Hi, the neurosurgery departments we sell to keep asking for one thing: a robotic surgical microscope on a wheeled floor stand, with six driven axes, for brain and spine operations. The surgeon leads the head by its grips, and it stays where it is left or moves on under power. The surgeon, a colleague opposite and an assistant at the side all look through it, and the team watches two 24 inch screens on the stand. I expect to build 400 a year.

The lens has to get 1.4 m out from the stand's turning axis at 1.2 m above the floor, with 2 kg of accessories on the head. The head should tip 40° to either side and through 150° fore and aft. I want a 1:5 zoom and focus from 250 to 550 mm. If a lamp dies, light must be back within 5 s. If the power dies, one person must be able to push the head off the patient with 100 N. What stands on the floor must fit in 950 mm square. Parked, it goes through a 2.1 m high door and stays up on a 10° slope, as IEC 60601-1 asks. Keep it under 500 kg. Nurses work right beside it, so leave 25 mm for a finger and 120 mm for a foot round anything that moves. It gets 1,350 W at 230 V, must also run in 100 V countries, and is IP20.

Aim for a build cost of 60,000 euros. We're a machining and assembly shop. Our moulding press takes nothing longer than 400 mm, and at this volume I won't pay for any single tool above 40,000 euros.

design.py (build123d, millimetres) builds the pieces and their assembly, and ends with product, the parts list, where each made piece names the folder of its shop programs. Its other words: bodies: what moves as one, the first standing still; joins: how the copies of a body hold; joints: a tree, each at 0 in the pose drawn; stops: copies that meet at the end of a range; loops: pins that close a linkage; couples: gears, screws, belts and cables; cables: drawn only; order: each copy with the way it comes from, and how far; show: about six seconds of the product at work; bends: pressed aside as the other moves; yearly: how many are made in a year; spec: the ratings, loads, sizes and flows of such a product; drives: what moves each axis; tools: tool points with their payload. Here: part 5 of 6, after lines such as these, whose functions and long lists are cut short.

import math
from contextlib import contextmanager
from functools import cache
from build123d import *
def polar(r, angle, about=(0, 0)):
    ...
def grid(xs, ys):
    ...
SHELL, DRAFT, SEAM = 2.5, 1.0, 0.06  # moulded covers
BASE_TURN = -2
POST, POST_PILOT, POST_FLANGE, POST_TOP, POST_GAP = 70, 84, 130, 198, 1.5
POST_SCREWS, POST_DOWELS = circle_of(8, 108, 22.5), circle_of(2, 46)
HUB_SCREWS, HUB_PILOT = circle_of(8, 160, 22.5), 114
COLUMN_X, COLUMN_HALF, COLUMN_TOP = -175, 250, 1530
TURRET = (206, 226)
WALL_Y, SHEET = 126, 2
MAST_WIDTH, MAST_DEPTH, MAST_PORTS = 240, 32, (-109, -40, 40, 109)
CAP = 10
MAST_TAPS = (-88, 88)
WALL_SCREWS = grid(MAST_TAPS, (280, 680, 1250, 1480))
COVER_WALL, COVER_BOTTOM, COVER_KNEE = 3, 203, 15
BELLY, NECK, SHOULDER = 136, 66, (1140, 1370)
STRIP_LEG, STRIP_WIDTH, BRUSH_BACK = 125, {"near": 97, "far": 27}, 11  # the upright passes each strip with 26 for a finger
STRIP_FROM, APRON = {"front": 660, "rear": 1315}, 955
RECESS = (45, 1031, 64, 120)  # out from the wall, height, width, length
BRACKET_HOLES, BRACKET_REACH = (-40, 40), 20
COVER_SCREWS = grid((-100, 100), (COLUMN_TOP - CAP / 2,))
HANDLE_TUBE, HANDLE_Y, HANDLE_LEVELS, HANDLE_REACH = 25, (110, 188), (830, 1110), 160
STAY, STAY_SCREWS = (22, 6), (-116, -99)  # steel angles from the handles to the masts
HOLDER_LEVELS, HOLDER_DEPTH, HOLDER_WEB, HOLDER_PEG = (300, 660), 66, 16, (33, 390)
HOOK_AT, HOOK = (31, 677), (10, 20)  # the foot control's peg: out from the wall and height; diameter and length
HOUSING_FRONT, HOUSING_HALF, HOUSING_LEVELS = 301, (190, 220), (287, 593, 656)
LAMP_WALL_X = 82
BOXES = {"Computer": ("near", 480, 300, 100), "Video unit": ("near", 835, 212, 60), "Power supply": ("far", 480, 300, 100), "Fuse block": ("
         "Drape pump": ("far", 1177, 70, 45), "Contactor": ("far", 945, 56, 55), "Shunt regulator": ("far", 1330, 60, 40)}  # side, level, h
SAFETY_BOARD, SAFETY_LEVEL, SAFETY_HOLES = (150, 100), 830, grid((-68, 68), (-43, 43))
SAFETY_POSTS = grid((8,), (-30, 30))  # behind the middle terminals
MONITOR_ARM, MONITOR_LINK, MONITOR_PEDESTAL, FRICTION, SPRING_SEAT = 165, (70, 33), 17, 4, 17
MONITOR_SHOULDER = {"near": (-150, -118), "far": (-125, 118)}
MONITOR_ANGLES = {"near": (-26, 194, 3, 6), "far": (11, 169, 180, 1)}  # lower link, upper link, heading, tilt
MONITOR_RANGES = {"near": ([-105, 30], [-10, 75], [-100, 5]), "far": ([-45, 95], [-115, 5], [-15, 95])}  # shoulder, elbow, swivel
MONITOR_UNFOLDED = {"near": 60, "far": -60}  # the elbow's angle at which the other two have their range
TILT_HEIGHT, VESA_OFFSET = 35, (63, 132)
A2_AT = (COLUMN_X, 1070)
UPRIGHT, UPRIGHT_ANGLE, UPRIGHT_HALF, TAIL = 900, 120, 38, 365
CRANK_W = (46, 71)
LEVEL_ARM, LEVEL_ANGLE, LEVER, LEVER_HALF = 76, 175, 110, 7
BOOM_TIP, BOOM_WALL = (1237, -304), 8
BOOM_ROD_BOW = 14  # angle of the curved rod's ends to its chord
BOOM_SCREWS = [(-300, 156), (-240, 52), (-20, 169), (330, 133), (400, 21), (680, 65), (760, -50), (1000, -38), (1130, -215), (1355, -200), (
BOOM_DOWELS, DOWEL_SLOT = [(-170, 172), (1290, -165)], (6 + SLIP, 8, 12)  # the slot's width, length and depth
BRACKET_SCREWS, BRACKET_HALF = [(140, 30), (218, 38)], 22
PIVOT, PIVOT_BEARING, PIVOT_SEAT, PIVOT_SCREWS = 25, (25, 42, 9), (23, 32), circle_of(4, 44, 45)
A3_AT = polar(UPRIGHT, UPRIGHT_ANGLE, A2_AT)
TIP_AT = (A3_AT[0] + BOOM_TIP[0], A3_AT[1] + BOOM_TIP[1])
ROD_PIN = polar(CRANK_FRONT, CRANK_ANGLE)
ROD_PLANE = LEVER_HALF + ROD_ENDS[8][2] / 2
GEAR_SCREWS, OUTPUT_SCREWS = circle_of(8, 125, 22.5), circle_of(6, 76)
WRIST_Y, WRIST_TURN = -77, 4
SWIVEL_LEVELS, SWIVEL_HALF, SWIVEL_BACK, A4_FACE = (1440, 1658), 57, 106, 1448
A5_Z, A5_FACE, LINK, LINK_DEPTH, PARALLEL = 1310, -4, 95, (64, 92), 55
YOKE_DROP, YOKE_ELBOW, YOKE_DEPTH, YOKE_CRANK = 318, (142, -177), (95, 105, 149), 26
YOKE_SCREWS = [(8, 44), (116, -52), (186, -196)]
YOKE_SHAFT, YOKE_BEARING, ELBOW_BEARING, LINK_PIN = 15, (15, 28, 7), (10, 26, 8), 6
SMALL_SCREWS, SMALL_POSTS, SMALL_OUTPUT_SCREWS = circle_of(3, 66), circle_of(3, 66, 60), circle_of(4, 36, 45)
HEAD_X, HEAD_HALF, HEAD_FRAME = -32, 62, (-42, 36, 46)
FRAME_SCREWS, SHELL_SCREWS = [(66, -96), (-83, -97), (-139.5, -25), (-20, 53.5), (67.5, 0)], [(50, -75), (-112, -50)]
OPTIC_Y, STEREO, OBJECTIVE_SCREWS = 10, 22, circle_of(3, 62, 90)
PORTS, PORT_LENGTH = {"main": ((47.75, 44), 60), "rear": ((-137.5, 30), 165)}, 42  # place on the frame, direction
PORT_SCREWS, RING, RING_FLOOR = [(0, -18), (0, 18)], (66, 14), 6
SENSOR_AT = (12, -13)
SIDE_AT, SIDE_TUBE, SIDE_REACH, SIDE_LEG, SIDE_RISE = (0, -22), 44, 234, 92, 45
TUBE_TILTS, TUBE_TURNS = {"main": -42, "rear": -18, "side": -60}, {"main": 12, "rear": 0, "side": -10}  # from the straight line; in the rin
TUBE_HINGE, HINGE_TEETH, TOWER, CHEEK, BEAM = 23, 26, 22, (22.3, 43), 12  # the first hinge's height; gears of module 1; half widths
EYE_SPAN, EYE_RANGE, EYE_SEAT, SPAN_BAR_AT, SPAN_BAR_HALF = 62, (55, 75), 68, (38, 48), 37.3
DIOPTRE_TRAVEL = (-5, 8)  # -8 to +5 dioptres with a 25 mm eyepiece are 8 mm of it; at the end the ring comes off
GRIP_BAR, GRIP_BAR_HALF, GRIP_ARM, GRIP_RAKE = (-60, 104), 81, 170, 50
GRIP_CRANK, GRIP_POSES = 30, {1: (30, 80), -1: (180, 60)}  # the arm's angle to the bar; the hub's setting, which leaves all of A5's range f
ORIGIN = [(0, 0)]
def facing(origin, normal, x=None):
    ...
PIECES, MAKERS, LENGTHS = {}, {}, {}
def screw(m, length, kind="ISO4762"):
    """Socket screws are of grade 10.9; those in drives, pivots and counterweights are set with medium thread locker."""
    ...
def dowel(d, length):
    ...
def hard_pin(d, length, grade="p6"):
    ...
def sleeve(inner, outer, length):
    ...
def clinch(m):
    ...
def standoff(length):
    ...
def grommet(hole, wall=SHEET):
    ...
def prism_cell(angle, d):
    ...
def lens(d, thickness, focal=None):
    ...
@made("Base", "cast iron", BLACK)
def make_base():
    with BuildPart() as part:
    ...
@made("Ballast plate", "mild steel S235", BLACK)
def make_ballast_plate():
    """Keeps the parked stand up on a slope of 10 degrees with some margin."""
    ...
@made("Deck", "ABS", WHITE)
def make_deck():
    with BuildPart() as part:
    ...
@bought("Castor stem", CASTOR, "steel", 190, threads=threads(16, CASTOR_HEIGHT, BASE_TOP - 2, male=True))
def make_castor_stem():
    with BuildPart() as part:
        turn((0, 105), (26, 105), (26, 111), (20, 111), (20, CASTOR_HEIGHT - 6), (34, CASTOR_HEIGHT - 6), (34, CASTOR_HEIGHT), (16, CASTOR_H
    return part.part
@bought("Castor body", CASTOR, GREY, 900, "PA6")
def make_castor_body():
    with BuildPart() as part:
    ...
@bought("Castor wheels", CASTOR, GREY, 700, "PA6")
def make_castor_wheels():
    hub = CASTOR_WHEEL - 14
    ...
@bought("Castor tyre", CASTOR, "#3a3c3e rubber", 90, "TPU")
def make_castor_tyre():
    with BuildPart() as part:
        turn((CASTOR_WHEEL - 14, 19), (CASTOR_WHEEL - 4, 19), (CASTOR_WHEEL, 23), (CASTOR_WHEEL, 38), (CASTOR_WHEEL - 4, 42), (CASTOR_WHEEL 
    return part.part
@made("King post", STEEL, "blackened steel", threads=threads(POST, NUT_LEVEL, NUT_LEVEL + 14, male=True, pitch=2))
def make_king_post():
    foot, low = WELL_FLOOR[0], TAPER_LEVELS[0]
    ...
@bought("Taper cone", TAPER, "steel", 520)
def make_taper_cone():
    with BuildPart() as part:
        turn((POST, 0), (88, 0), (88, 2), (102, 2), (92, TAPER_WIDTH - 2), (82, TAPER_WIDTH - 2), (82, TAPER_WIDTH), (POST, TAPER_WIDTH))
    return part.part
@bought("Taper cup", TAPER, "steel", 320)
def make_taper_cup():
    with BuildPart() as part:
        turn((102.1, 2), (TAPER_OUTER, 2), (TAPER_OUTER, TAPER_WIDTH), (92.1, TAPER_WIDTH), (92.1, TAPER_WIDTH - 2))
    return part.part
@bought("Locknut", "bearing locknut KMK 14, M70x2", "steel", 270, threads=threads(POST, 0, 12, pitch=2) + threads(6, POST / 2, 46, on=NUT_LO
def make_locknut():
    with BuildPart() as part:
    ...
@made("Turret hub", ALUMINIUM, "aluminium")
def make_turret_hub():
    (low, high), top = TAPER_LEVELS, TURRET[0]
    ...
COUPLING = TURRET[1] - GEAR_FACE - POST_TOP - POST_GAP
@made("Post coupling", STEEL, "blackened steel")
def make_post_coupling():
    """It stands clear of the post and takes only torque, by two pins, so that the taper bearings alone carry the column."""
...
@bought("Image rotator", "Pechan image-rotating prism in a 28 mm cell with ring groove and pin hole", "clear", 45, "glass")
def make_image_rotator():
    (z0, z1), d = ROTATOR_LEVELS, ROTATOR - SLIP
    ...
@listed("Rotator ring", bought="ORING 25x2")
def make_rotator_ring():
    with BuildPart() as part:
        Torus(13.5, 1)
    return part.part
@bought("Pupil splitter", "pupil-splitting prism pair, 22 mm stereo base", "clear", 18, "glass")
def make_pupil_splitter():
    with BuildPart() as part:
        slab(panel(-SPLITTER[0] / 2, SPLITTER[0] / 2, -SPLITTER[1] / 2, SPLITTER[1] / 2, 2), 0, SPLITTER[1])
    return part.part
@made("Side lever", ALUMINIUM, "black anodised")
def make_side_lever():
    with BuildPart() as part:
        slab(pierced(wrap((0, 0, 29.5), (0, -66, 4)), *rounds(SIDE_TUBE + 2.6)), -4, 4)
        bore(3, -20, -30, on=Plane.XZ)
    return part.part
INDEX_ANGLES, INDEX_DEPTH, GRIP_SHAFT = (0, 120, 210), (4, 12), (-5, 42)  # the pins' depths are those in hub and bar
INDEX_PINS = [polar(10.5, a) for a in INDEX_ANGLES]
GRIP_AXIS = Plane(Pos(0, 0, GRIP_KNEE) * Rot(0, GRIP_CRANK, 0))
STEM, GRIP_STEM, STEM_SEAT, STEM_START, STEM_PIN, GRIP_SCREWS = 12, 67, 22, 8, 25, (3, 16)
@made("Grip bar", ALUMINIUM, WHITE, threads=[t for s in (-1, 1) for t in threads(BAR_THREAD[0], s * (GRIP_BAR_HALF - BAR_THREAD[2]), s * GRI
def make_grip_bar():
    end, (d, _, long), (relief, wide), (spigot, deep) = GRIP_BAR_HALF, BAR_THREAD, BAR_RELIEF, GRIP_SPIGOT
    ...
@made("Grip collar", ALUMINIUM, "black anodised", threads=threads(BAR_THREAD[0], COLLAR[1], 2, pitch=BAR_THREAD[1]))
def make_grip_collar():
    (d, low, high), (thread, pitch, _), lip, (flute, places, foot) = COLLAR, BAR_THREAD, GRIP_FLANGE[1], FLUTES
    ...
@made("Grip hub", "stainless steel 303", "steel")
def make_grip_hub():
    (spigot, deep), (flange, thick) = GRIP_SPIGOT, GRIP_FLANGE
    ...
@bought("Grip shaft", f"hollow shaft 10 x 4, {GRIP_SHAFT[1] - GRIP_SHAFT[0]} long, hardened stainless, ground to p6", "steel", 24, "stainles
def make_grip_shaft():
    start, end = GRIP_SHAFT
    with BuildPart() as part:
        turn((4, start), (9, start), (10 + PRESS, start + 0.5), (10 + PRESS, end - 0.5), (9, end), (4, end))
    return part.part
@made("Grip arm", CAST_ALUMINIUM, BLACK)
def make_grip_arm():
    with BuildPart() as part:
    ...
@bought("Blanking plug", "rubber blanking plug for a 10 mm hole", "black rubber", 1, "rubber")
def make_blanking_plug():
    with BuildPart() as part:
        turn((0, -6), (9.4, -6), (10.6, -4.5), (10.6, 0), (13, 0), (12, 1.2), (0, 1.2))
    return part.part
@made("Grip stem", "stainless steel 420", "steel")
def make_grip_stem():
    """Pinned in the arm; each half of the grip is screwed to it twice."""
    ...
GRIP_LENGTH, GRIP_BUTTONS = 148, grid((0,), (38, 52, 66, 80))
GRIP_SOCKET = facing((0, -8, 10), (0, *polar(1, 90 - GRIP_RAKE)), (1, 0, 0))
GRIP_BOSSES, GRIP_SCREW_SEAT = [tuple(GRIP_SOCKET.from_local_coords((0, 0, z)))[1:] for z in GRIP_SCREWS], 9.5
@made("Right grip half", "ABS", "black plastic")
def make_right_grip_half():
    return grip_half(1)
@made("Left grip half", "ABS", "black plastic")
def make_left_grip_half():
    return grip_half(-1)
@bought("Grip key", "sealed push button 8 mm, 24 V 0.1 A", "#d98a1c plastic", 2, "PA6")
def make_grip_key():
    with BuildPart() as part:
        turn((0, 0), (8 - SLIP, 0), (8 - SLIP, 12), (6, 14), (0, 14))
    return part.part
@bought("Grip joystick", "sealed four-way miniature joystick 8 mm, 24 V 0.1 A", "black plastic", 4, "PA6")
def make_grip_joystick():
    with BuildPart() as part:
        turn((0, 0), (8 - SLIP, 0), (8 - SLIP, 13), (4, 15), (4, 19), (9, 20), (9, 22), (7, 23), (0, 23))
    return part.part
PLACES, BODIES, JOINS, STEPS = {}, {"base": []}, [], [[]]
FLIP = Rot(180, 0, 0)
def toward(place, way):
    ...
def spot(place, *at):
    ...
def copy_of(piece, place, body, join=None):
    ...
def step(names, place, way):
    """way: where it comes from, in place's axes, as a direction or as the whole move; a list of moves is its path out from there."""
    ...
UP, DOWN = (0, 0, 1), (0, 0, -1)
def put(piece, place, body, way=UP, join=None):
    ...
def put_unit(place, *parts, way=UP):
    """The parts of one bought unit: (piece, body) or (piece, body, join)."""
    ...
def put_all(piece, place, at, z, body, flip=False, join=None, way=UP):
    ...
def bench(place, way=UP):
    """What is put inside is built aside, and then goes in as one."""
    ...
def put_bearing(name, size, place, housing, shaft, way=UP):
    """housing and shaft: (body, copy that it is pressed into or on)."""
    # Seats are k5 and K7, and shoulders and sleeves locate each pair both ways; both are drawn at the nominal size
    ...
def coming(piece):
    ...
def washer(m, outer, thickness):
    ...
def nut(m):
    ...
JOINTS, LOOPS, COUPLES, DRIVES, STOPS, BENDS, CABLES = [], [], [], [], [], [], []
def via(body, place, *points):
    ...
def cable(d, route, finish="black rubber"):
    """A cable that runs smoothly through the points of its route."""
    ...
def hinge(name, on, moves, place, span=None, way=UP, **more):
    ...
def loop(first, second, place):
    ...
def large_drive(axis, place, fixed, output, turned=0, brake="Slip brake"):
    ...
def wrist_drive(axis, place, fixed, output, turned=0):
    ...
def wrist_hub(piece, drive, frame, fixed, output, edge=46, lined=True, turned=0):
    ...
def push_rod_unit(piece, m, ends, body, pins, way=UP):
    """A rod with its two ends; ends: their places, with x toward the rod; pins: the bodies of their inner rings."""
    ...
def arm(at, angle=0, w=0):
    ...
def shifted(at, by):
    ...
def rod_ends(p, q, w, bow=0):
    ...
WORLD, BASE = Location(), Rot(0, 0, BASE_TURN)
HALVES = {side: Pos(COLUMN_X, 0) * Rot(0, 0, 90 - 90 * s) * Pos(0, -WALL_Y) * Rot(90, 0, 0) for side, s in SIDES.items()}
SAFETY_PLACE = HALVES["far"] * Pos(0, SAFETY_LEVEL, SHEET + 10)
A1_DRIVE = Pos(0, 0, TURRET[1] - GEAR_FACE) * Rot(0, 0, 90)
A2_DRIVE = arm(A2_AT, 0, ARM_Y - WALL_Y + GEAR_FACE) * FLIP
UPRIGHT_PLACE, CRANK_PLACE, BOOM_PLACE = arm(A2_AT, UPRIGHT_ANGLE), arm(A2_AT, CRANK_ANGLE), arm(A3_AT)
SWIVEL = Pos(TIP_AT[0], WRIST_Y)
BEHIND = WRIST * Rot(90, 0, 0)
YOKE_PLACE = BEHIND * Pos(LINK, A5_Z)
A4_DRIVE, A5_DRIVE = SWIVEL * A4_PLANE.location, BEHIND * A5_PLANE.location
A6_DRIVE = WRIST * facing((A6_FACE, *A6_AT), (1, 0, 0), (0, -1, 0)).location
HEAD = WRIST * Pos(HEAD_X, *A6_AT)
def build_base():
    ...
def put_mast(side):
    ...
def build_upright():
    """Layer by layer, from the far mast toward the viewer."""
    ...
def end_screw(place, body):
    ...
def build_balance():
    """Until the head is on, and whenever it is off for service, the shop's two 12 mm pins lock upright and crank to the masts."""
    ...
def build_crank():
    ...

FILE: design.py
def build_boom():
    hub, tip = UPRIGHT_HALF + 2, arm(TIP_AT)
    put("Rod bracket", BOOM_PLACE, "boom", (0.3, 1, 0))
    put(dowel(16, 45), BOOM_PLACE * Pos(*ROD_PIN, -22.5), "boom", join=("Rod bracket-1", "press"))
    halves = {}
    for side, s in SIDES.items():
        turned = Location() if s > 0 else FLIP
        put(sleeve(25, 30, 2) if s > 0 else "Bearing springs", BOOM_PLACE * turned * Pos(0, 0, UPRIGHT_HALF), "upright")
        with bench(BOOM_PLACE, (0, 0, s)):
            half = halves[side] = put(f"{side.title()} boom half", BOOM_PLACE, "boom")
            put_bearing("6905", PIVOT_BEARING, BOOM_PLACE * turned * Pos(0, 0, hub), ("boom", half), ("upright", "Boom pin-1"), DOWN)
            put_bearing("6905", PIVOT_BEARING, tip * turned * Pos(0, 0, PIVOT_SEAT[0]), ("boom", half), ("swivel", "Pivot shaft-2"), DOWN)
            if s > 0:
                put_all(dowel(6, 20), BOOM_PLACE, BOOM_DOWELS, 10, "boom", True, (half, "press"))
                cowl = BOOM_PLACE * COWL_FACE.location
                put("Cable cowl", cowl, "boom")
                put_all(screw(3.5, 19, "TAPPING"), cowl, COWL_SCREWS, -BOOM_WALL - 0.3, "boom", True)
        if s > 0:
            build_levelling(tip)
    put_all(screw(6, 30), BOOM_PLACE, BOOM_SCREWS, -19, "boom", True)
    put_all(screw(8, 80), BOOM_PLACE, BRACKET_SCREWS, -45, "boom", True)
    end_screw(tip, "swivel")
    hinge("boom pivot", "upright", "boom", BOOM_PLACE)
    hinge("levelling pivot", "boom", "swivel", tip)
    loop("drive rod", "boom", BOOM_PLACE * Pos(*ROD_PIN))


def build_levelling(tip):
    wall = CRANK_W[1] - SWIVEL_WALL[1] + SWIVEL_WALL[0]
    with bench(tip):
        put("Swivel plate", SWIVEL, "swivel")
        wrist_drive("A4 swivel", A4_DRIVE, "swivel", "tilt housing", WRIST_TURN)
        with bench(SWIVEL):
            put("Swivel wall", SWIVEL, "swivel")
            shaft = put("Pivot shaft", tip, "swivel")
            put_all(screw(6, 20), tip, PIVOT_SCREWS, CRANK_W[1] + 8, "swivel")
        put_all(screw(6, 25, "ISO7380"), SWIVEL, SWIVEL_PLATE_SCREWS, A4_FACE, "swivel", True)
        put(sleeve(25, 30, wall - PIVOT_SEAT[1]), tip * Pos(0, 0, PIVOT_SEAT[1]), "swivel", DOWN)
    spacer = sleeve(25, 30, PIVOT_SEAT[0] - LEVER_HALF)
    put(spacer, tip * Pos(0, 0, LEVER_HALF), "swivel", DOWN)
    put("Tip lever", tip, "swivel", DOWN)
    put(hard_pin(6, 40), tip * Pos(-20, 0) * Rot(0, 90, 0), "swivel", [(0, 0, -42), (60, 0, 0)], (shaft, "press"))
    put(spacer, tip * Pos(0, 0, -PIVOT_SEAT[0]), "swivel", DOWN)
    pins = [shifted(at, LEVER_PIN) for at in (A3_AT, TIP_AT)]
    push_rod_unit("Boom rod", 8, rod_ends(*pins, -ROD_PLANE, BOOM_ROD_BOW), "boom rod", ("bell crank", "swivel"), DOWN)
    for at, body in zip(pins, ("bell crank", "swivel")):
        put(screw(8, 30, "ISO7380"), arm(at, 0, LEVER_HALF - 2 * ROD_PLANE) * FLIP, body)
    hinge("boom rod", "bell crank", "boom rod", arm(pins[0], 0, -ROD_PLANE))
    loop("boom rod", "swivel", arm(pins[1], 0, -ROD_PLANE))


def build_swivel():
    wrist_hub("Neck", A4_DRIVE, "Swivel plate-1", "swivel", "tilt housing", turned=WRIST_TURN)
    put("Swivel front cover", SWIVEL, "swivel", (1, 0, 0))
    put("Swivel rear cover", SWIVEL, "swivel", (-1, 0, 0))
    put_all(screw(3, 8, "ISO7380"), SWIVEL, SWIVEL_TOP_SCREWS, SWIVEL_LEVELS[1], "swivel")
    put_all(screw(3, 8, "ISO7380"), SWIVEL * SWIVEL_SIDE.location, SWIVEL_SIDE_SCREWS, SWIVEL_WALL[0] - SWIVEL_HALF, "swivel", True)
    hinge("A4 swivel", "swivel", "tilt housing", A4_DRIVE, [-225, 225])


def build_side_tilt():
    body = "tilt housing"
    with bench(BEHIND, (0, -1, 0)):
        frame = put("Tilt wall", BEHIND, body)
        put("Tilt roof", BEHIND, body, (0, 1, 0))
        put_all(screw(4, 20, "ISO10642"), BEHIND * ROOF.location, ROOF_SCREWS, 0, body)
        post = put("Strap post", BEHIND * Pos(0, A5_Z + PARALLEL), body, join=(frame, "glue"))
        put("Post hanger", BEHIND, body, join=(post, "glue"))
        put_all(screw(6, 14), BEHIND * ROOF.location, HANGER_SCREWS, -6, body)
    put_all(screw(5, 65), BEHIND * ROOF.location, SMALL_OUTPUT_SCREWS, -10, body, True)
    wrist_drive("A5 side tilt", A5_DRIVE, body, "link")
    wrist_hub("Tilt hub", A5_DRIVE, frame, body, "link", 62, lined=False)
    put("Tilt rear cover", BEHIND, body)
    put_all(screw(3, 8, "ISO7380"), BEHIND, A5_REAR_SCREWS, A5_BACK, body)
    put("Tilt front cover", BEHIND, body, DOWN)
    for s in (-1, 1):
        put_all(screw(3, 8, "ISO7380"), BEHIND * Plane.YZ.location, A5_SIDE_SCREWS, s * (A5_HALF - 0.05), body, s < 0)
    axis = BEHIND * Pos(0, A5_Z)
    link = put("Tilt link", axis, "link")
    put_all(screw(5, 90), axis, SMALL_OUTPUT_SCREWS, LINK_DEPTH[1] - 9, "link")
    put("Pivot cap", axis * Pos(0, 0, LINK_DEPTH[1]), "link", join=(link, "press"))
    hinge("A5 side tilt", body, "link", axis, [-47.5, 47.5])


def cross_pin(place, length, body, shaft):
    return put(hard_pin(4, length), place * Rot(-90, 0, 0) * Pos(0, 0, -length / 2), body, join=(shaft, "press"))


def build_yoke():
    """The links inside the yoke hand the tilt down to the head, which so swings about a point in its own middle."""
    _, split, back = YOKE_DEPTH
    (z0, z1), middle = CRANK_DEPTH, sum(CRANK_DEPTH) / 2
    pivots, carried = [YOKE_PLACE * Pos(*p) for p in YOKE_PIVOTS], ("link", "head carrier")
    elbow = YOKE_PLACE * Pos(*YOKE_ELBOW)
    upper = [place * Pos(*UPPER_PIN, z0 - STRAP - 0.2) for place in (pivots[0], elbow)]
    lower = [place * Pos(*LOWER_PIN, z1 + 0.2) for place in (elbow, pivots[1])]
    post, eye = (place * Pos(0, PARALLEL, STRAP_LEVEL) for place in (BEHIND * Pos(0, A5_Z), YOKE_PLACE))
    shafts = ["Yoke shaft-1", "Yoke shaft-2"]
    with bench(YOKE_PLACE):
        lid = put("Yoke lid", YOKE_PLACE, "yoke")
        put("Parallel strap", post, "parallel strap", DOWN)
        put("Strap pin", eye * FLIP, "yoke", join=(lid, "press"))
        for pivot, body, shaft in zip(pivots, carried, shafts):
            put_bearing("6902", YOKE_BEARING, pivot * Pos(0, 0, split - YOKE_BEARING[2]), ("yoke", lid), (body, shaft))
            if body == "link":
                put("Yoke shaft", pivot, body, DOWN)
            else:
                with bench(pivot, DOWN):  # the block is pressed on while the shaft's bare rear end stands on the anvil
                    put("Yoke shaft", pivot, body)
                    put("Head drive block", A6_DRIVE, body, (-1, 0, 0), (shaft, "press"))
                    cross_pin(pivot * Pos(0, 0, SHAFT_PIN), 30, body, shaft)
            put(sleeve(15, 17, z0 - split), pivot * Pos(0, 0, split), body)
        axle = coming(hard_pin(ELBOW_BEARING[0], 45, "m5"))  # it runs in a bearing on each side of both straps
        with bench(YOKE_PLACE):
            knee = put("Elbow crank", elbow, "yoke elbow")
            put(hard_pin(ELBOW_BEARING[0], 45, "m5"), elbow * Pos(0, 0, split - 7.5), "yoke elbow", join=(knee, "press"))
            put("Upper strap", upper[0] * Rot(0, 0, UPPER_ANGLE), "upper strap", DOWN)
            put("Strap pin", upper[1] * FLIP, "yoke elbow", join=(knee, "press"))
            crank = put("Yoke crank", pivots[0] * Pos(0, 0, middle), "link")
            put("Strap pin", upper[0] * FLIP, "link", join=(crank, "press"))
            put("Lower strap", lower[0] * Rot(0, 0, LOWER_ANGLE), "lower strap")
            put("Strap pin", lower[0] * Pos(0, 0, STRAP), "yoke elbow", join=(knee, "press"))
            crank = put("Yoke crank", pivots[1] * Pos(0, 0, middle) * Rot(0, 180, 0), "head carrier")
            put("Strap pin", lower[1] * Pos(0, 0, STRAP), "head carrier", join=(crank, "press"))
            put(sleeve(10, 13, z0 - split), elbow * Pos(0, 0, split), "yoke elbow", DOWN)  # each bearing is pressed on with the axle's other end on the anvil
            put_bearing("6000", ELBOW_BEARING, elbow * Pos(0, 0, split - ELBOW_BEARING[2]), ("yoke", lid), ("yoke elbow", axle), DOWN)
            put(sleeve(10, 13, REAR_BEARING - z1), elbow * Pos(0, 0, z1), "yoke elbow")
            put_bearing("6000", ELBOW_BEARING, elbow * Pos(0, 0, REAR_BEARING), ("yoke", "Yoke-1"), ("yoke elbow", axle))
        for pivot, body, shaft in zip(pivots, carried, shafts):
            cross_pin(pivot * Pos(0, 0, middle), 24, body, shaft)
            put(sleeve(15, 17, REAR_BEARING - z1), pivot * Pos(0, 0, z1), body)
            put_bearing("6902", YOKE_BEARING, pivot * Pos(0, 0, REAR_BEARING), ("yoke", "Yoke-1"), (body, shaft))
            put(washer(5, 18, 1), pivot * Pos(0, 0, REAR_BEARING + YOKE_BEARING[2]), body)
            put(screw(5, 10, "ISO7380"), pivot * Pos(0, 0, REAR_BEARING + YOKE_BEARING[2] + 1), body)
        yoke = put("Yoke", YOKE_PLACE, "yoke")
        put_all(screw(5, 16), YOKE_PLACE, YOKE_SCREWS, YOKE_DEPTH[0] + 6, "yoke", True)
        for place in (YOKE_INLET.location, Pos(*YOKE_WAY[-1], back)):
            put("Conduit end", YOKE_PLACE * place, "yoke", join=(yoke, "glue"))
    JOINS.append([shafts[0], "Tilt link-1", "press"])
    cross_pin(pivots[0] * Pos(0, 0, SHAFT_PIN), 50, "link", shafts[0])
    put("Pivot cap", YOKE_PLACE * Pos(0, 0, back), "yoke", join=(yoke, "press"))  # it shuts the hole through which the ram reaches the upper shaft
    put("Strap pin", post * Pos(0, 0, STRAP), "tilt housing", join=("Strap post-1", "press"))
    for name, on, moves, place in (("yoke pivot", "link", "yoke", pivots[0] * Pos(0, 0, middle)), ("yoke elbow", "yoke", "yoke elbow", elbow * Pos(0, 0, middle)),
                                   ("head pivot", "yoke", "head carrier", pivots[1] * Pos(0, 0, middle)), ("parallel strap", "tilt housing", "parallel strap", post),
                                   ("upper strap", "link", "upper strap", upper[0]), ("lower strap", "yoke elbow", "lower strap", lower[0])):
        hinge(name, on, moves, place)
    loop("parallel strap", "yoke", eye)
    loop("upper strap", "yoke elbow", upper[1])
    loop("lower strap", "head carrier", lower[1])


def build_head_drive():
    body = "head carrier"
    frame = put("Head drive plate", A6_DRIVE, body, DOWN)
    put_all(screw(5, 20, "ISO10642"), A6_DRIVE, A6_FOOT_SCREWS + A6_BLOCK_SCREWS, 0, body, True)
    wrist_drive("A6 front tilt", A6_DRIVE, body, "head")
    wrist_hub("Head hub", A6_DRIVE, frame, body, "head")
    cover = put("Head drive cover", A6_DRIVE, body)
    for s in (-1, 1):
        put_all(screw(3, 8, "ISO7380"), A6_DRIVE * Plane.XZ.location, A6_SCREWS, s * 38.85, body, s < 0)
    put("Port cap", A6_DRIVE * Pos(0, 0, A6_DRUM), body, join=(cover, "glue"))
    # While the tube sensor feels the rear tube, the controller ends the tilt at 45, short of the tilt link; the range without it is listed alone
    hinge("A6 front tilt", body, "head", A6_DRIVE, [-25, 145], DOWN)


def driven_slide(name, place, span, carrier, ends, by, newtons, on="head", axis=UP, speed=8):
    JOINTS.append({"name": name, "type": "slide", "on": on, "moves": name, "at": spot(place, 0, 0, 0), "axis": axis, "range": span})
    STOPS.extend({"joint": name, "at": end, "between": [carrier, other]} for end, other in zip(span, ends))
    DRIVES.append({"joint": name, "by": by, "rated": newtons, "peak": 1.5 * newtons, "speed": speed, "brake": True})


OPTIC = HEAD * Pos(0, OPTIC_Y)
HEAD_BOARD_PLACE = HEAD * facing((HEAD_FRAME[1] - 8, *HEAD_BOARD_AT), (-1, 0, 0), (0, -1, 0)).location

def build_optics():
    """The zoom's variator of f -11 goes from 0.41 to 2.45 times, which is 1:6, in 22 mm; the compensator keeps the focus with 9 mm."""
    low, high = ZOOM_LEVELS
    carrier_place, ram_place = OPTIC * Pos(0, 0, FOCUS_LEVEL), OPTIC * Pos(*FOCUS_DRIVE[0], FOCUS_LEVEL + 12)
    put_all(standoff(8), HEAD_BOARD_PLACE, HEAD_BOARD_HOLES, -8, "head", way=(0, 0, 140))
    put("Head board", HEAD_BOARD_PLACE, "head")
    put_all(screw(3, 6), HEAD_BOARD_PLACE, HEAD_BOARD_HOLES, 1.6, "head", way=(0, 0, 90))
    put("Stereo camera", HEAD, "head", (-1, 0, 0))
    with bench(HEAD, (-1, 0, 0)):
        block = put("Zoom block", OPTIC, "head")
        put_all(dowel(6, 55), OPTIC, GUIDES, low + 14, "head", True, (block, "press"))
        for z, flip in ((low + 9, True), (high - 8, False)):
            put_all(lens(18, 8), OPTIC, STEREO_PAIR, z, "head", flip, (block, "glue"))
        carriers = {}
        for (name, z), turned in zip(ZOOM_SETTINGS.items(), (0, 180)):
            place = OPTIC * Pos(0, 0, z + ZOOM_CARRIER / 2) * Rot(0, turned, 0)
            with bench(OPTIC, (0, -50, 0)):
                carriers[name] = put("Zoom carrier", place, name)
                put_all(lens(16, 5), place, STEREO_PAIR, -2.5, name, join=(carriers[name], "glue"))
        put_all(dowel(4, 65), OPTIC, ZOOM_GUIDES, high - 65.5, "head", join=(block, "press"))
        for (name, z), at in zip(ZOOM_SETTINGS.items(), ZOOM_DRIVES):
            (floor, roof), nut_place = ZOOM_ROOMS[name], OPTIC * Pos(*at, z)
            drive = step([copy_of("Zoom motor", OPTIC * Pos(*at, high), "head", (block, "glue")), copy_of("Zoom nut", nut_place, name, (carriers[name], "press"))], OPTIC, (0, 0, 70))
            driven_slide(name, nut_place, [floor - z, roof - z - ZOOM_CARRIER], carriers[name], (block, block), drive, 4)
        splitter = put("Beam splitter", OPTIC * Pos(0, 0, high), "head", join=(block, "glue"))
        prisms = put("Rear prisms", HEAD, "head", (0, -30, 0), (splitter, "glue"))
        put_all(lens(*RELAY_LENS), HEAD * PRISM_EXIT.location, STEREO_PAIR, 0, "head", join=(prisms, "glue"))
        with bench(OPTIC, DOWN):
            carrier = put("Focus carrier", carrier_place, "focus")
            put(lens(44, 8), carrier_place * Pos(0, 0, 2), "focus", join=(carrier, "glue"))
            drive = step([copy_of("Focus motor", OPTIC * Pos(*FOCUS_DRIVE[0], low), "head", (block, "glue")), copy_of("Focus ram", ram_place, "focus")], OPTIC, UP)
        put("Illuminator", HEAD, "head", (0, -40, 0))
    put_all(screw(4, 70), HEAD * Plane.YZ.location, sum(INNER_SCREWS.values(), []), UNIT_FACE, "head", True, way=(0, 0, 140))
    driven_slide("focus", ram_place, [FRAME_FOOT + FRAME_WALL - FOCUS_LEVEL, low - FOCUS_LEVEL - 12], carrier, ("Head frame-1", block), drive, 20)


def both_sides(place):
    """A hinge's two ends, with z outward and y along place's z."""
    return [place * facing((0, 0, 0), (s, 0, 0), (0, s, 0)).location for s in (1, -1)]


def put_hinge_hub(place, body, casting, tooth):
    """tooth: 1 where a tooth points along the light, and 0 where a gap points back."""
    for side in both_sides(place):
        put(prism_cell(90, HINGE_BORE - 0.1), side * Pos(0, 0, TOWER - GEAR_SPIGOT - 13), body, (0, 0, 30), (casting, "glue"))
        gear = put("Hinge gear", side * Pos(0, 0, TOWER) * Rot(0, 0, 90 + (1 - tooth) * 180 / HINGE_TEETH), body, (0, 0, 15), (casting, "press"))
    return gear


def build_eyes(name, place, body, tube):
    knobs, bar = f"{name} eye distance", place * SPAN_BAR.location
    put(hard_pin(5, 90), place * SPAN_ROD.location * Pos(0, 0, -45), body, join=(tube, "press"))
    put_all(lens(*TUBE_RELAY), place, STEREO_PAIR, RELAY_LEVEL, body, join=(tube, "glue"), way=(0, 0, 55))
    put_all("Deck prism", place, STEREO_PAIR, DECK[1] - DECK_PRISM - 0.2, body, join=(tube, "glue"), way=(0, 0, 45))
    barrels = {s: f"{name} {word} barrel" for s, word in ((-1, "left"), (1, "right"))}
    nuts = [copy_of("Span nut", bar * Pos(0, 0, s * (EYE_SPAN / 2 - SPAN_LUG)) * (FLIP if s < 0 else Location()), barrel) for s, barrel in barrels.items()]
    spindle, *_ = step([copy_of("Span screw", bar, knobs), *nuts], bar, (0, 0, 100))
    drag = put(screw(4, 8, "ISO4026"), place * SPAN_SCREW.location * Pos(0, 0, 12.5), body)  # its tip in the journal's groove locates the screw, and drags on it
    travel = [(span - EYE_SPAN) / 2 for span in EYE_RANGE]
    hinge(knobs, body, knobs, bar, [360 * end / SPAN_LEAD for end in travel], holds_by=[drag, spindle])
    for (s, moves), span_nut, side in zip(barrels.items(), nuts, both_sides(place * Pos(0, *SPAN_BAR_AT))[::-1]):
        eye, ring = place * Pos(s * EYE_SPAN / 2, 0), f"{moves} dioptre"
        seat_place = eye * Pos(0, 0, EYE_SEAT)
        ring_place = seat_place * Pos(0, 0, EYEPIECE_FLANGE - DIOPTRE_TRAVEL[0])
        with bench(eye, (s * 60, 0, 0)):
            barrel = put(f"{'Left' if s < 0 else 'Right'} eye barrel", eye, moves, join=(span_nut, "press"))
            put("Deck prism", eye * Pos(0, 0, BARREL_FOOT - DECK_PRISM), moves, DOWN, (barrel, "glue"))
            put("Tube lens", eye * Pos(0, 0, CELL_LEVEL), moves, (0, 0, 40), (barrel, "glue"))
            piece = put("Eyepiece", seat_place, moves, (0, 0, 20), (barrel, "press"))
            cell = put("Dioptre ring", ring_place, ring, (0, 0, 20))
            put(lens(28, 8), ring_place * Pos(0, 0, 19), ring, join=(cell, "glue"))
        knob = put("Knob", side * Pos(0, 0, SPAN_BAR_HALF + 0.2), knobs, (0, 0, 25), (spindle, "press"))
        JOINTS.append({"name": moves, "type": "slide", "on": body, "moves": moves, "at": spot(bar, 0, 0, s * EYE_SPAN / 2), "axis": toward(side, UP), "range": travel})
        COUPLES.append({"follows": moves, "drive": knobs, "ratio": SPAN_LEAD / 360, "between": [span_nut, spindle], "unit": True})
        JOINTS.append({"name": ring, "type": "screw", "on": moves, "moves": ring, "at": spot(ring_place, 0, 0, 0), "axis": toward(ring_place, UP), "pitch": DIOPTRE_THREAD[1],
                       "range": [360 * end / DIOPTRE_THREAD[1] for end in DIOPTRE_TRAVEL], "comes_out": True})
    STOPS.extend({"joint": knobs, "at": 360 * end / SPAN_LEAD, "between": [barrel, other]} for end, other in zip(travel, (tube, knob)))


def build_tube(name, port, length, fixed="head"):
    """A tiltable binocular tube in its ring; length is that of the ring's screws."""
    put("Tube ring", port, fixed)
    put_all(screw(4, length), port, PORT_SCREWS, 1.8, fixed)
    thumb, *points = (port * clamp.location * Pos(0, 0, CLAMP_TIP) for clamp in CLAMPS)
    for point in points:
        put("Cone screw", point, fixed, (0, 0, 20))
    base, half, linked, moving = port * Pos(0, 0, RING[1]) * Rot(0, 0, TUBE_TURNS[name]), TUBE_TILTS[name] / 2, f"{name} link", f"{name} tube"
    first = base * Pos(0, 0, TUBE_HINGE)
    link = first * Rot(half, 0, 0)
    second = link * Pos(0, 0, HINGE_PITCH) * Rot(half, 0, 0)
    with bench(port, [(TUBE_SHIFT, 0, 0), (0, 0, 20)]):
        foot = put("Tube base", base, fixed)
        put("Tube cap", base * BASE_CAP.location, fixed, (0, 0, 10), (foot, "press"))
        dovetail = put("Tube dovetail", base, fixed, DOWN)
        put_all(lens(*ENTRY_LENS), base, STEREO_PAIR, ENTRY_SEAT, fixed, True, (dovetail, "glue"))
        put_all(screw(4, 12, "ISO10642"), base, DOVETAIL_SCREWS, -7.5, fixed, True)
        sun = put_hinge_hub(first, fixed, foot, 1)
        with bench(link, (0, 0, 30)):
            tube = put("Tube body", second, moving)
            planet = put_hinge_hub(second, moving, tube, 0)
            build_eyes(name, second, moving, tube)
        for side in both_sides(link):
            with bench(side, (0, 0, 30)):
                cheek = put("Tube link", side, linked)
                put("Tube prisms", side, linked, (0, 0, -30), (cheek, "glue"))
                pad, _ = put_all("Hinge washer", side, HINGE_AXES, GEAR_RECESS, linked, True, (cheek, "glue"), (0, 0, 10))
        for side in both_sides(link):
            put("Hinge spring", side * Pos(*LINK_BOLTS[0], BOLT_SEAT), linked, (0, 0, 15))
            bolt = put(screw(4, 70), side * Pos(*LINK_BOLTS[0], BOLT_SEAT + HINGE_SPRING), linked)
    put("Thumb screw", thumb, fixed, (0, 0, 20))
    tilt, span = f"{name} tube tilt", [end - half for end in (-HINGE_SWING, HINGE_SWING)]
    hinge(tilt, fixed, linked, first, span, (1, 0, 0), holds_by=[pad, sun])
    hinge(f"{name} tube hinge", linked, moving, second, way=(1, 0, 0))
    COUPLES.append({"follows": f"{name} tube hinge", "drive": tilt, "ratio": 1, "between": [planet, sun], "planet": True})
    STOPS.extend({"joint": tilt, "at": end, "between": [f"{screw(4, 70)}-{len(PLACES[screw(4, 70)]) - k}", foot]} for end, k in zip(span, (1, 0)))


def build_side_tube(root):
    body, inlet = "side elbow", root * Pos(0, 0, SIDE_LENGTH)
    elbow = inlet * Pos(0, 0, ELBOW_STUB) * Rot(-SIDE_RISE, 0, 0)
    lever = elbow * Pos(0, 0, LEVER_LEVEL)
    with bench(inlet, (0, 0, 30)):
        knee = put("Side elbow", elbow, body)
        stop = put(dowel(4, 10), elbow * ELBOW_INLET.location * Pos(SWIVEL_PIN, 0, -7.5), body, join=(knee, "press"))
        put(prism_cell(45, 25.8), elbow, body, (0, 0, SIDE_LEG + 10), (knee, "glue"))
        with bench(elbow, (0, 0, 70)):
            cell = put("Image rotator", elbow, "rotator")
            ring = put("Rotator ring", elbow * Pos(0, 0, ROTATOR_LEVELS[1] - 5), "rotator", (0, 0, 10))
        arm_of = put("Side lever", lever, "rotator", (0, 0, 50))
        pin = put(dowel(3, 20), lever * Pos(0, 9) * Rot(-90, 0, 0), "rotator", join=(arm_of, "press"))
        JOINS.append([pin, cell, "press"])
        put("Pupil splitter", elbow * Pos(0, 0, SIDE_LEG - SPLITTER[1] - 0.5), body, (0, 0, 20), (knee, "glue"))
    clamp = put("Clamp screw", elbow * ELBOW_CLAMP.location * Pos(0, 0, SIDE_GROOVE[0] / 2), body, (0, 0, 25))  # eased, its tip still holds the elbow by the groove
    hinge("side swivel", "head", body, inlet, list(SWIVEL_SWING), holds_by=[clamp, "Side tube-1"])
    STOPS.extend({"joint": "side swivel", "at": end, "between": [stop, "Side tube-1"]} for end in SWIVEL_SWING)
    hinge("image rotation", body, "rotator", lever, [-ROTATOR_SWING, ROTATOR_SWING], holds_by=[ring, knee])
    STOPS.extend({"joint": "image rotation", "at": end, "between": [pin, knee]} for end in (-ROTATOR_SWING, ROTATOR_SWING))
    build_tube("side", elbow * Pos(0, 0, SIDE_LEG), 10, body)


OVER_CAMERA = [(0, 51), (-3.5, 47.6), (-8, 47.5), (-20, 47.5), (-26.5, 47.4), (-31, 42), (-31, 34), (-28, 23)]  # the leads' way from the force sensor to the head board


def build_grip(s):
    bar = HEAD * facing((0, *GRIP_BAR), (s, 0, 0), (0, s, 0)).location
    setting, roll = GRIP_POSES[s]
    end = bar * Pos(0, 0, GRIP_BAR_HALF) * Rot(0, 0, setting)
    arm_place = end * GRIP_AXIS.location * Rot(0, 0, roll)
    stem = arm_place * Pos(0, STEM_START, GRIP_ARM) * Rot(90, 0, 0)
    grip = stem * Pos(0, 0, GRIP_STEM - STEM_SEAT) * Rot(0, 0, -90 * s) * GRIP_SOCKET.location.inverse()
    with bench(end, (0, 0, 30)):
        hub = put("Grip hub", end, "head")
        put_all(hard_pin(3, sum(INDEX_DEPTH)), end, INDEX_PINS, INDEX_DEPTH[0], "head", True, (hub, "press"))
        put("Grip collar", end, "head", (0, 0, 40))
        stud = put("Grip shaft", arm_place, "head", (0, 0, 30), (hub, "press"))
    lever = put("Grip arm", arm_place, "head", (0, 0, 25), (stud, "glue"))
    put("Grip stem", stem, "head", (0, 0, 40))
    put(dowel(3, 18), stem * Pos(-9, 0, STEM_PIN) * Rot(0, 90, 0), "head", join=(lever, "press"))
    put("Blanking plug", arm_place * Pos(0, 0, GRIP_ARM + 12), "head", (0, 0, 15), (lever, "press"))
    handle = put("Right grip half", grip, "head", (25, 0, 0))
    put("Grip joystick", grip * Plane.XZ.location * Pos(*GRIP_BUTTONS[0], -12) * FLIP, "head", (0, 0, 15), (handle, "glue"))
    put_all("Grip key", grip * Plane.XZ.location, GRIP_BUTTONS[1:], -12, "head", True, (handle, "glue"), (0, 0, 15))
    put("Left grip half", grip, "head", (-25, 0, 0), (handle, "glue"))
    for side in (-1, 1):
        put_all(screw(4, 6), grip * Plane.YZ.location, GRIP_BOSSES, side * GRIP_SCREW_SEAT, "head", side < 0)
    keys = [z for _, z in GRIP_BUTTONS]
    for a, b in zip(keys, keys[1:]):
        cable(1.2, via("head", grip, (0, 12, a + 2), (0, 8, (a + b) / 2), (0, 12, b - 2)))
    plug = HEAD_PLUGS["right grip" if s > 0 else "left grip"]
    for x, z in ((-0.7, keys[0] + 1), (0.7, keys[-1] + 2)):
        cable(1.2, via("head", grip, (x, 12, z), (x, 6, z - 4), (x, 8, 32)) + via("head", stem, (x, 0, GRIP_STEM + 3), (x, 0, GRIP_STEM - 4), (x, 0, STEM_PIN + 12), (x, 2.4, STEM_PIN), (x, 0, STEM_START + 5))
              + via("head", arm_place, (x, 0, GRIP_ARM - 5), (x, 0, GRIP_ARM - 16), (x, 0, 50), (x, 0, 2), (x, 0, -3)) + via("head", bar, (0, x, 76), (0, x, 58), (4.3, x, 22), (4.3, x, 12), (2 + x, -1, 4))
              + via("head", HEAD, *[(0, GRIP_BAR[0] + 1.4 * s + x, z) for z in (GRIP_BAR[1] - 9, FRAME_TOP)], *[(u, GRIP_BAR[0] + 1.4 * s + x, z) for u, z in OVER_CAMERA])
              + head_plug(plug))


def head_plug(at):
    return via("head", HEAD_BOARD_PLACE, (*at, 16), (*at, 5))


def shell_screws(s):
    side = HEAD * Plane.YZ.location
    put_all(sleeve(4, 8, HEAD_HALF - SHELL - HEAD_FRAME[2]), side, SHELL_SCREWS, s * HEAD_FRAME[2], "head", s < 0)
    with bench(HEAD, (s * 230, 0, 0)):
        put(f"{'Inner' if s > 0 else 'Outer'} head shell", HEAD, "head")
        if s > 0:
            put("Cable elbow", side * Pos(*ELBOW_FEED, HEAD_HALF), "head")
            put("Cable elbow nut", side * Pos(*ELBOW_FEED, HEAD_HALF - SHELL) * FLIP, "head")
        else:
            knob = side * Pos(*HEAD_KNOB, -HEAD_HALF) * FLIP  # the zoom's motors follow it
            encoder = step([copy_of("Knob encoder", knob, "head"), copy_of("Knob encoder shaft", knob * Pos(0, 0, -SHELL - 2.5), "zoom knob")], knob, (0, 0, -30))
            put("Knob encoder nut", knob, "head", (0, 0, 25))
            put("Knob", knob * Pos(0, 0, 0.5), "zoom knob", (0, 0, 25), (encoder[1], "press"))
            hinge("zoom knob", "head", "zoom knob", knob, holds_by=encoder)
    put_all(screw(4, 20, "ISO7380"), side, SHELL_SCREWS, s * HEAD_HALF, "head", s < 0)


def build_head():
    x0, floor, _ = HEAD_FRAME
    side = HEAD * Plane.YZ.location
    with bench(HEAD, (-1, 0, 0)):
        put("Head frame", HEAD, "head")
        shell_screws(1)
    put_all(screw(5, 40), side, SMALL_OUTPUT_SCREWS, floor + 5, "head", True, way=(0, 0, 140))
    build_optics()
    tube = HEAD * facing((x0 - HEAD_LID, *SIDE_AT), (-1, 0, 0), (0, -1, 0)).location
    with bench(HEAD, (-1, 0, 0)):
        put("Head frame lid", side * Pos(0, 0, x0 - HEAD_LID), "head")
        put(grommet(KNOB_HOLE, HEAD_LID), side * Pos(*KNOB_FEED, x0 - HEAD_LID), "head")
        relay = put("Side tube", tube, "head")
        put(lens(18, 8), tube * Pos(0, 0, 4), "head", (0, 0, -20), (relay, "glue"))
        put(lens(18, 8), tube * Pos(0, 0, SIDE_LENGTH + 6), "head", (0, 0, 20), (relay, "glue"))
        put_all(screw(4, 12), side, SIDE_SCREWS, x0, "head")
    put_all(screw(3, 10), side, FRAME_SCREWS, x0 - HEAD_LID, "head", True, way=(0, 0, 200))
    shell_screws(-1)
    foot = HEAD * OBJECTIVE_FACE.location
    cell = put("Objective cell", foot, "head", DOWN)
    put_all(screw(3, 16), foot, OBJECTIVE_SCREWS, -9, "head", True)
    put(lens(48, 10), foot * Pos(0, 0, -34), "head", DOWN, (cell, "glue"))
    put_all(sleeve(4, 8, FRAME_FOOT - TRAY_LEVELS[1] - SHELL), HEAD, TRAY_SCREWS, FRAME_FOOT, "head", True)
    put("Objective tray", HEAD, "head", DOWN)
    put_all(screw(4, 35, "ISO7380"), HEAD, TRAY_SCREWS, TRAY_LEVELS[1], "head", True)
    put("Force sensor", HEAD, "head")
    put_all(screw(5, 12), HEAD, SENSOR_FEET, FRAME_TOP + 5, "head")
    put("Grip bar", HEAD * facing((0, *GRIP_BAR), (1, 0, 0), (0, 1, 0)).location, "head", (0, 1, 0))
    put_all(screw(5, 30), HEAD, BAR_FEET, GRIP_BAR[1] + 11, "head")
    for s in (-1, 1):
        build_grip(s)
    for name, face in PORT_FACES.items():
        place = HEAD * face.location
        if name == "rear":
            with bench(place):
                port = put("Tube port", place, "head")
                put_all(lens(*RELAY_LENS), place, STEREO_PAIR, 2, "head", join=(port, "glue"), way=DOWN)
                put("Tube sensor", place * Pos(*SENSOR_AT, PORT_LENGTH + RING_FLOOR - 0.2), "head", (0, 0, 40), (port, "glue"))
        else:
            put("Tube port", place, "head")
        build_tube(name, place * Pos(0, 0, PORT_LENGTH), PORT_LENGTH + 8)
    build_side_tube(tube)


def build_column():
    with bench(WORLD):
        put("Turret plate", WORLD, "column")
        with bench(WORLD):
            put("Anchor post", arm(shifted(A2_AT, ANCHOR)), "column", DOWN, (put_mast("far"), "glue"))
            with bench(A2_DRIVE):
                large_drive("A2 upright", A2_DRIVE, "column", "upright", brake="Brake")
        put_all(screw(8, 30), WORLD, [p for p in MAST_SCREWS if p[1] > 0], TURRET[0] + 8.5, "column", True)
        build_upright()
        build_balance()
        build_crank()
    put_all(screw(8, 35), WORLD, HUB_SCREWS, TURRET[1], "column")
    coupling = A1_DRIVE * Rot(0, 0, BASE_TURN)
    pins = step([copy_of(hard_pin(10, 24), BASE * Pos(*p, POST_TOP - 14), "base", ("King post-1", "press")) for p in POST_DOWELS], BASE, [(0, 0, 50), (250, 0, 0)])
    with bench(A1_DRIVE, [(0, 0, 45), (0, -300, 0)]):  # it has 1 mm of play in the plate, and finds its centre on the pins before it is screwed down
        large_drive("A1 slew", A1_DRIVE, "column", "base", BASE_TURN)
        flange = put("Post coupling", coupling, "base", DOWN)
        JOINS.extend([flange, pin, "press"] for pin in pins)
        put_all(screw(8, 16), coupling, OUTPUT_SCREWS, 7.5 - COUPLING, "base", True)
    put_all(screw(6, 35), A1_DRIVE, GEAR_SCREWS, 34, "column", way=[(0, 0, 150), (0, -300, 0)])


def on_flange(side, e, out, z):
    """A place on the end flange of a wall, with z out of the column's end."""
    return HALVES[side] * Pos(e * COLUMN_HALF, z, out) * Rot(0, 90 * e, 0)


HOOK_PLACE = on_flange("near", -1, *HOOK_AT) * Pos(0, 0, HOLDER_DEPTH)


def hang_foot_control():
    """It hangs plumb by its bail, with its back to the holder; for use it is lifted over the peg's washer."""
    place = HOOK_PLACE * Pos(-sum(x for x, _ in BAIL) / 2, (HOOK[0] + BAIL_WIRE) / 2 - BAIL_TOP)
    put_unit(place, ("Foot control", "column", ("Foot control bail-1", "press")), ("Foot control bail", "column", (f"{sleeve(5, *HOOK)}-1", "rests")), way=[(0, 12, 0), (0, 0, 80)])


def put_clinched(m, place, at, z, sheet, flip=False):
    put_all(clinch(m), place, at, z, "column", flip, (sheet, "press"))


def build_wall(side):
    half, s = HALVES[side], SIDES[side]
    with bench(half):
        wall = put(f"{side.title()} wall", half, "column")
        put(grommet(WALL_HOLE), half * Pos(s * WALL_WAY[0], WALL_WAY[1]), "column")
        fan = half * Pos(s * WALL_FAN[0], WALL_FAN[1], SHEET)
        put_clinched(4, fan, FAN_SCREWS, -SHEET, wall, True)
        put("Fan", fan, "column")
        put_all(screw(4, 30), fan, FAN_SCREWS, 25, "column")
        for end, e in (("front", s), ("rear", -s)):
            screws = [(e * (COLUMN_HALF - x), z) for x, z in STRIP_SCREWS[end]]
            strip = put(f"{'Wide' if side == 'near' else 'Narrow'} {end} strip", half * Pos(e * COLUMN_HALF, 0) * Rot(0, 180, 0), "column")
            put_clinched(4, half, screws, -SHEET, strip, True)
            put_all(screw(4, 8, "ISO7380"), half, screws, SHEET, "column")
            if end == "front":
                edge = Pos(COLUMN_X + COLUMN_HALF - SHEET, s * (STRIP_WIDTH[side] - WALL_Y), APRON - BRUSH_BACK if s > 0 else WALL_LEVELS[1])
                brush = put("Slot brush", edge * Rot(90 - 90 * s, 0, 0), "column", (-20, 0, 0), (strip, "glue"))
                BENDS.extend([brush, other] for other in ("Drive rod-1", f"{side.title()} upright half-1"))
            put("Grip recess", on_flange(side, e, *RECESS[:2]) * Pos(0, 0, -SHEET) * FLIP, "column", join=(wall, "glue"))
        for at in FRONT_SCREWS[side]:
            put_clinched(3, on_flange(side, s, *at), ORIGIN, -SHEET, wall, True)
            put(screw(3, 6, "ISO7380"), on_flange(side, s, *at), "column")
        rear = half * Pos(-s * COLUMN_HALF, 0) * Rot(0, 0, 90 - 90 * s)
        jamb = put("Rear jamb", half * Pos(0, JAMB_MIDDLE) * half.inverse() * rear * Rot(180, 0, 0), "column")
        put_clinched(4, half, jamb_screws(s), -SHEET, jamb, True)
        put_all(screw(4, 8, "ISO7380"), half, jamb_screws(s), SHEET, "column")
        put("Safety edge", Pos(COLUMN_X - COLUMN_HALF, s * (MAST_DEPTH - WALL_Y - 9)) * Rot(0, 0, 90), "column", (0, 1, 0), (jamb, "glue"))
        if side == "far":
            inlet, pin, button = (on_flange(side, 1, *at) for at in (INLET, EARTH_PIN, STOP_BUTTON))
            put_clinched(3, inlet, INLET_SCREWS, -SHEET, wall, True)
            put("Mains inlet", inlet, "column")
            put_all(screw(3, 8, "ISO7380"), inlet, INLET_SCREWS, 3, "column")
            put("Mains plug", inlet * C20_AT, "column", join=("Mains inlet-1", "press"))
            for piece, fixing, place in (("Earth pin", nut(6), pin), ("Stop button", "Stop button nut", button)):
                put(piece, place, "column")
                put(fixing, place * Pos(0, 0, -SHEET) * FLIP, "column")
        else:
            holder = half * Pos(-COLUMN_HALF, sum(HOLDER_LEVELS), HOLDER_WEB) * Rot(0, 0, 180)
            put("Cable holder", holder, "column", (1, 0, 0))
            for at in HOLDER_SCREWS:
                put(screw(5, 10, "ISO7380"), on_flange(side, -1, *at) * Pos(0, 0, SHEET), "column")
                put(nut(5), on_flange(side, -1, *at) * Pos(0, 0, -SHEET) * FLIP, "column")
            put(sleeve(5, 16, 72), holder * Pos(*HOLDER_PEG, SHEET), "column")
            put(screw(5, 80), holder * Pos(*HOLDER_PEG, SHEET + 72), "column")
            put(nut(5), holder * Pos(*HOLDER_PEG) * FLIP, "column")
            put(sleeve(5, *HOOK), HOOK_PLACE, "column")
            put(washer(5, 20, 1.5), HOOK_PLACE * Pos(0, 0, HOOK[1]), "column")
            put(screw(5, 30, "ISO7380"), HOOK_PLACE * Pos(0, 0, HOOK[1] + 1.5), "column")
            put(nut(5), HOOK_PLACE * Pos(0, 0, -SHEET) * FLIP, "column")
    put_all(screw(5, 10, "ISO7380"), half, WALL_SCREWS, SHEET, "column")
    for z in HANDLE_LEVELS:
        put("Handle stay", half * Pos(s * (SHEET - COLUMN_HALF), z, SHEET) * Rot(0, 0, 90 - 90 * s), "column")
    put_all(screw(5, 16), half, stay_screws(s), SHEET + STAY[1], "column")
    build_handle(side)
    for name in BOXES:
        if BOXES[name][0] == side:
            put_all(name, half, grid(MAST_TAPS if name == "Contactor" else (0,), (0,)), SHEET, "column")
            put_all(screw(4, 12), half, box_screws(name), SHEET + 3, "column")


def build_handle(side):
    rear, s = Pos(COLUMN_X - COLUMN_HALF, 0) * Rot(0, 0, 180), SIDES[side]
    (inner, outer), (low, high) = HANDLE_Y, HANDLE_LEVELS
    ends = [rear * Pos(0, s * y, z) * Rot(0, 90, 0) for y, z in ((outer, low), (outer, high), (inner, high))]
    with bench(rear, (1, 0, 0)):
        bar = put("Push bar", rear * Pos(0, s * (inner + HANDLE_HALF), high), "column")
        rail = put("Push rail", rear * Pos(0, s * outer, low) * Rot(90, 0, 0), "column", (0, -1, 0), (bar, "weld"))
        for end, tube in zip(ends, (rail, bar, bar)):
            put("Tube insert", end, "column", DOWN, (tube, "weld"))
    for end, stay in zip(ends, (STAY[1], STAY[1], 0)):
        put(screw(8, 20 if stay else 16), end * Pos(0, 0, -SHEET - stay) * FLIP, "column")


LAMP_WALL = facing((LAMP_WALL_X, 0, 0), (1, 0, 0), (0, 1, 0)).location


CHANGER_PLACE = LAMP_WALL * Pos(0, CHANGER_LEVEL, SHEET + BALLAST_DEPTH)
SHUTTLE_PLACE = CHANGER_PLACE * Pos(LAMPS[1][0], 0)
DIMMER_PLACE = SHUTTLE_PLACE * Pos(0, DIMMER_RISE, SHUTTLE[1] + SHUTTLE_PLATE)


def build_lamp_changer():
    body = "lamp changer"
    stage, shuttle = step([copy_of("Lamp changer", CHANGER_PLACE, "column"), copy_of("Changer shuttle", SHUTTLE_PLACE, body)], CHANGER_PLACE, UP)
    put_all(screw(4, 20), CHANGER_PLACE, CHANGER_SCREWS, 13, "column")
    put("Shuttle plate", SHUTTLE_PLACE * Pos(0, 0, SHUTTLE[1]), body)
    put_all(screw(4, 10), SHUTTLE_PLACE, SHUTTLE_SCREWS, SHUTTLE[1] + SHUTTLE_PLATE, body)
    put("Dimmer", DIMMER_PLACE, body)
    put_all(screw(4, 8, "ISO7380"), DIMMER_PLACE, DIMMER_SCREWS, 4, body)
    driven_slide(body, SHUTTLE_PLACE * Pos(0, 0, 10), [-CHANGER_STROKE, 0], shuttle, (stage, stage), [stage, shuttle], 30, "column", (0, 1, 0), 60)

def build_lamps():
    with bench(LAMP_WALL):
        wall = put("Lamp wall", LAMP_WALL, "column")
        put_clinched(4, ROOF_SCREW, ORIGIN, -2 * SHEET - 0.05, wall, True)
        put_all(grommet(LAMP_HOLE), LAMP_WALL, LAMP_WAYS, 0, "column")
        for at, face in zip(LAMPS, FAN_FACES):
            lamp = LAMP_WALL * Pos(*at, SHEET)
            put_clinched(4, lamp, LAMP_SCREWS, -SHEET, wall, True)
            put("Xenon lamp", lamp, "column")
            put_all(screw(4, 10), lamp, LAMP_SCREWS, LAMP_FOOT, "column")
            put("Fan", lamp * face.location, "column")
            put_all(screw(4, 30), lamp * face.location, FAN_SCREWS, 25, "column")
        supply = LAMP_WALL * Pos(0, BALLAST_LEVEL, SHEET)
        put("Lamp supply", supply, "column")
        put_all(screw(4, 10, "ISO7380"), supply, BALLAST_SCREWS, -SHEET, "column", True)
        build_lamp_changer()
    put_all(screw(6, 14), WORLD, LAMP_WALL_SCREWS, TURRET[1] + SHEET, "column")
    put("Lamp housing", facing((HOUSING_FRONT, 0, 0), (-1, 0, 0), (0, -1, 0)).location, "column", DOWN)
    for place in [side.location for side in HOUSING_SIDES] + [ROOF_SCREW]:
        put(screw(4, 8, "ISO7380"), place, "column")


def build_cover(side):
    half = HALVES[side]
    lying = Pos(COLUMN_X, 0) * Rot(0, 0, 90 + 90 * SIDES[side]) * Pos(-COLUMN_X, 0)
    foot = half * Pos(0, TURRET[1], BELLY - COVER_WALL) * Rot(-90, 0, 0)
    put_all(dowel(5, 16), foot, grid(BRACKET_HOLES, (BRACKET_REACH,)), -10, "column", join=("Turret plate-1", "press"))
    top, pedestal = lying * Pos(0, 0, COLUMN_TOP - CAP), Pos(*MONITOR_SHOULDER[side], COLUMN_TOP)
    with bench(top):
        put(f"{side.title()} cap", top, "column")
        put(grommet(CAP_HOLE, CAP), top * Pos(*cap_way(side)), "column")
        put("Arm pedestal", pedestal, "column")
        put_all(screw(6, 20, "ISO10642"), top, on_pedestal(side, PEDESTAL_SCREWS), 0, "column", True)
    put_all(screw(8, 30, "ISO7380"), top, CAP_SCREWS, CAP, "column")
    with bench(half, [(0, 8, 0), (0, 0, 200)]):  # for service, two screws come out and the cover is lifted off its dowels; the cap stays on
        cover = put("Column cover", half, "column")
        put("Cover bracket", foot, "column", (0, 1, 0), (cover, "glue"))
    put_all(screw(4, 10, "ISO7380"), half, COVER_SCREWS, NECK, "column")


def monitor_places(side):
    *links, heading, tilt = MONITOR_ANGLES[side]
    at, places = MONITOR_SHOULDER[side], []
    for k, angle in enumerate([*links, heading]):
        places.append(Pos(*at, COLUMN_TOP + MONITOR_PEDESTAL + k * (FRICTION + MONITOR_LINK[1])) * Rot(0, 0, angle))
        at = polar(MONITOR_ARM, angle, at)
    return places, places[2] * Pos(0, 0, FRICTION + TILT_HEIGHT) * Rot(tilt, 0, 0) * Pos(0, 0, -TILT_HEIGHT)


def build_monitor(side):
    """At each pivot, disc springs under the shoulder screw press the arm on its washer; a swing ends where the monitor comes to the column or the upright."""
    pivots, tilted = monitor_places(side)
    bodies = ["column", f"{side} lower arm", f"{side} upper arm", f"{side} tilt head"]
    body, elbow = f"{side} monitor", f"{side} monitor elbow"
    for name, pivot, on, moves, span in zip(("shoulder", "elbow", "swivel"), pivots, bodies, bodies[1:], MONITOR_RANGES[side]):
        pad, top = put("Friction washer", pivot, on), pivot * Pos(0, 0, FRICTION)
        if name != "swivel":
            pressed = put("Monitor link", top, moves)
        else:
            with bench(pivot):
                pressed, plate = step([copy_of("Tilt head base", top, moves), copy_of("Tilt head plate", tilted, body)], pivot, UP)
                screen = tilted * VESA_FACE.location
                put_unit(screen, ("Monitor case", body), ("Monitor glass", body))
                put_all(screw(4, 14), screen, VESA, -6, body, True)
        put("Disc springs", top * Pos(0, 0, SPRING_SEAT), on)
        put("Shoulder screw", pivot, on)
        hinge(f"{side} monitor {name}", on, moves, top, span, holds_by=[pad, pressed], **({} if name == "elbow" else {"after": {elbow: MONITOR_UNFOLDED[side]}}))
    hinge(f"{side} monitor tilt", bodies[-1], body, tilted * TILT_AXIS.location, [-25, 0], holds_by=[pressed, plate])


def build_robot():
    build_base()
    build_column()
    for side in SIDES:
        build_wall(side)
    put_all(standoff(10), SAFETY_PLACE, SAFETY_HOLES, -10, "column")
    put_all("Board support", SAFETY_PLACE, SAFETY_POSTS, -10, "column", join=("Far wall-1", "glue"))
    put("Safety board", SAFETY_PLACE, "column")
    put_all(screw(3, 6), SAFETY_PLACE, SAFETY_HOLES, 1.6, "column")
    build_lamps()
    for side in SIDES:
        build_cover(side)
    build_boom()
    build_swivel()
    build_side_tilt()
    build_yoke()
    build_head_drive()
    build_head()
    for side in SIDES:
        build_monitor(side)
    hang_foot_control()


build_robot()

def copies(piece):
    shape = MAKERS[piece]()
    return [place * shape for place in PLACES[piece]]


# Rails: mains 230 V 6 A (13.5 A at 100 V) from the inlet, through its breaker, to the power supply and the lamp supply.
# Earth from the inlet to both supplies' cases, which are screwed to mast and lamp wall, and by a wire of its own to the pin on the far wall.
# 48 V 12 A from the power supply to the safety board's fuse, through two contactors in series, and from the board to the six drive boards and the trim actuator's own driver.
# The shunt regulator hangs on the drives' side of the contactors, and takes up what the motors feed back as they slow or lower the arm.
# Either contact of the stop button, either safety edge or the controller drops the contactors. They hold themselves, and pull in again only at the controller's reset, after a precharge, if both mirror contacts were shut.
# 24 V 20 A from the power supply to the fuse block, for 400 W of loads. Each branch has its fuse: computer 10 A; video unit and each monitor 4 A; pump 2 A;
# 1 A each for the four fans, for lamp changer and dimmer, for the camera and for the head board.
# Each drive board feeds its motor (10 A peak in the phases at A1 to A3, 4 A at A4 to A6), chops 24 V for its brake, reads its two encoders, and hangs on the CAN bus.
# At these speeds a large drive draws 4 A from the rail at its peak and a small one 1 A; the controller keeps their sum under 10 A.
# The head board makes 5 V 2 A for the steppers of focus, zoom and iris and for the focus lasers, reads keys, joysticks, zoom knob and tube sensor, and passes fused 24 V and CAN to the force sensor.
# Brightness and spot size are set at the grips' keys, the foot control or the monitors. The computer caps the brightness by the working distance, and the spot follows the zoom.
# Over CAN it lights one lamp, sets the dimmer, whose shutter closes without power, and runs the lamp changer to the spare lamp when the first fails.
# The trunk is a braided sleeve round a 5.5 mm cable (48 V, 24 V, CAN), the 4.5 mm light guide and a 2 mm video fibre, which get their plugs once it is drawn in.
# It lies loose from the cowl to the tilt housing, so that A4's 225 degrees twist 1.8 m of it. Branches leave it for A4, A5, A6, camera and head board.
# The white hose draws the air out of the drape through the upright's open top.
CONDUIT, TRUNK, TRUNK_START = "#8b8d8c rubber", 10, (-30, 104, 700)


def column(*points):
    return via("column", WORLD, *points)


def across(x, z):
    """From the far side to the near one, through both walls."""
    return column((x, 150, z), (x, 100, z), (x, -100, z), (x, -150, z))
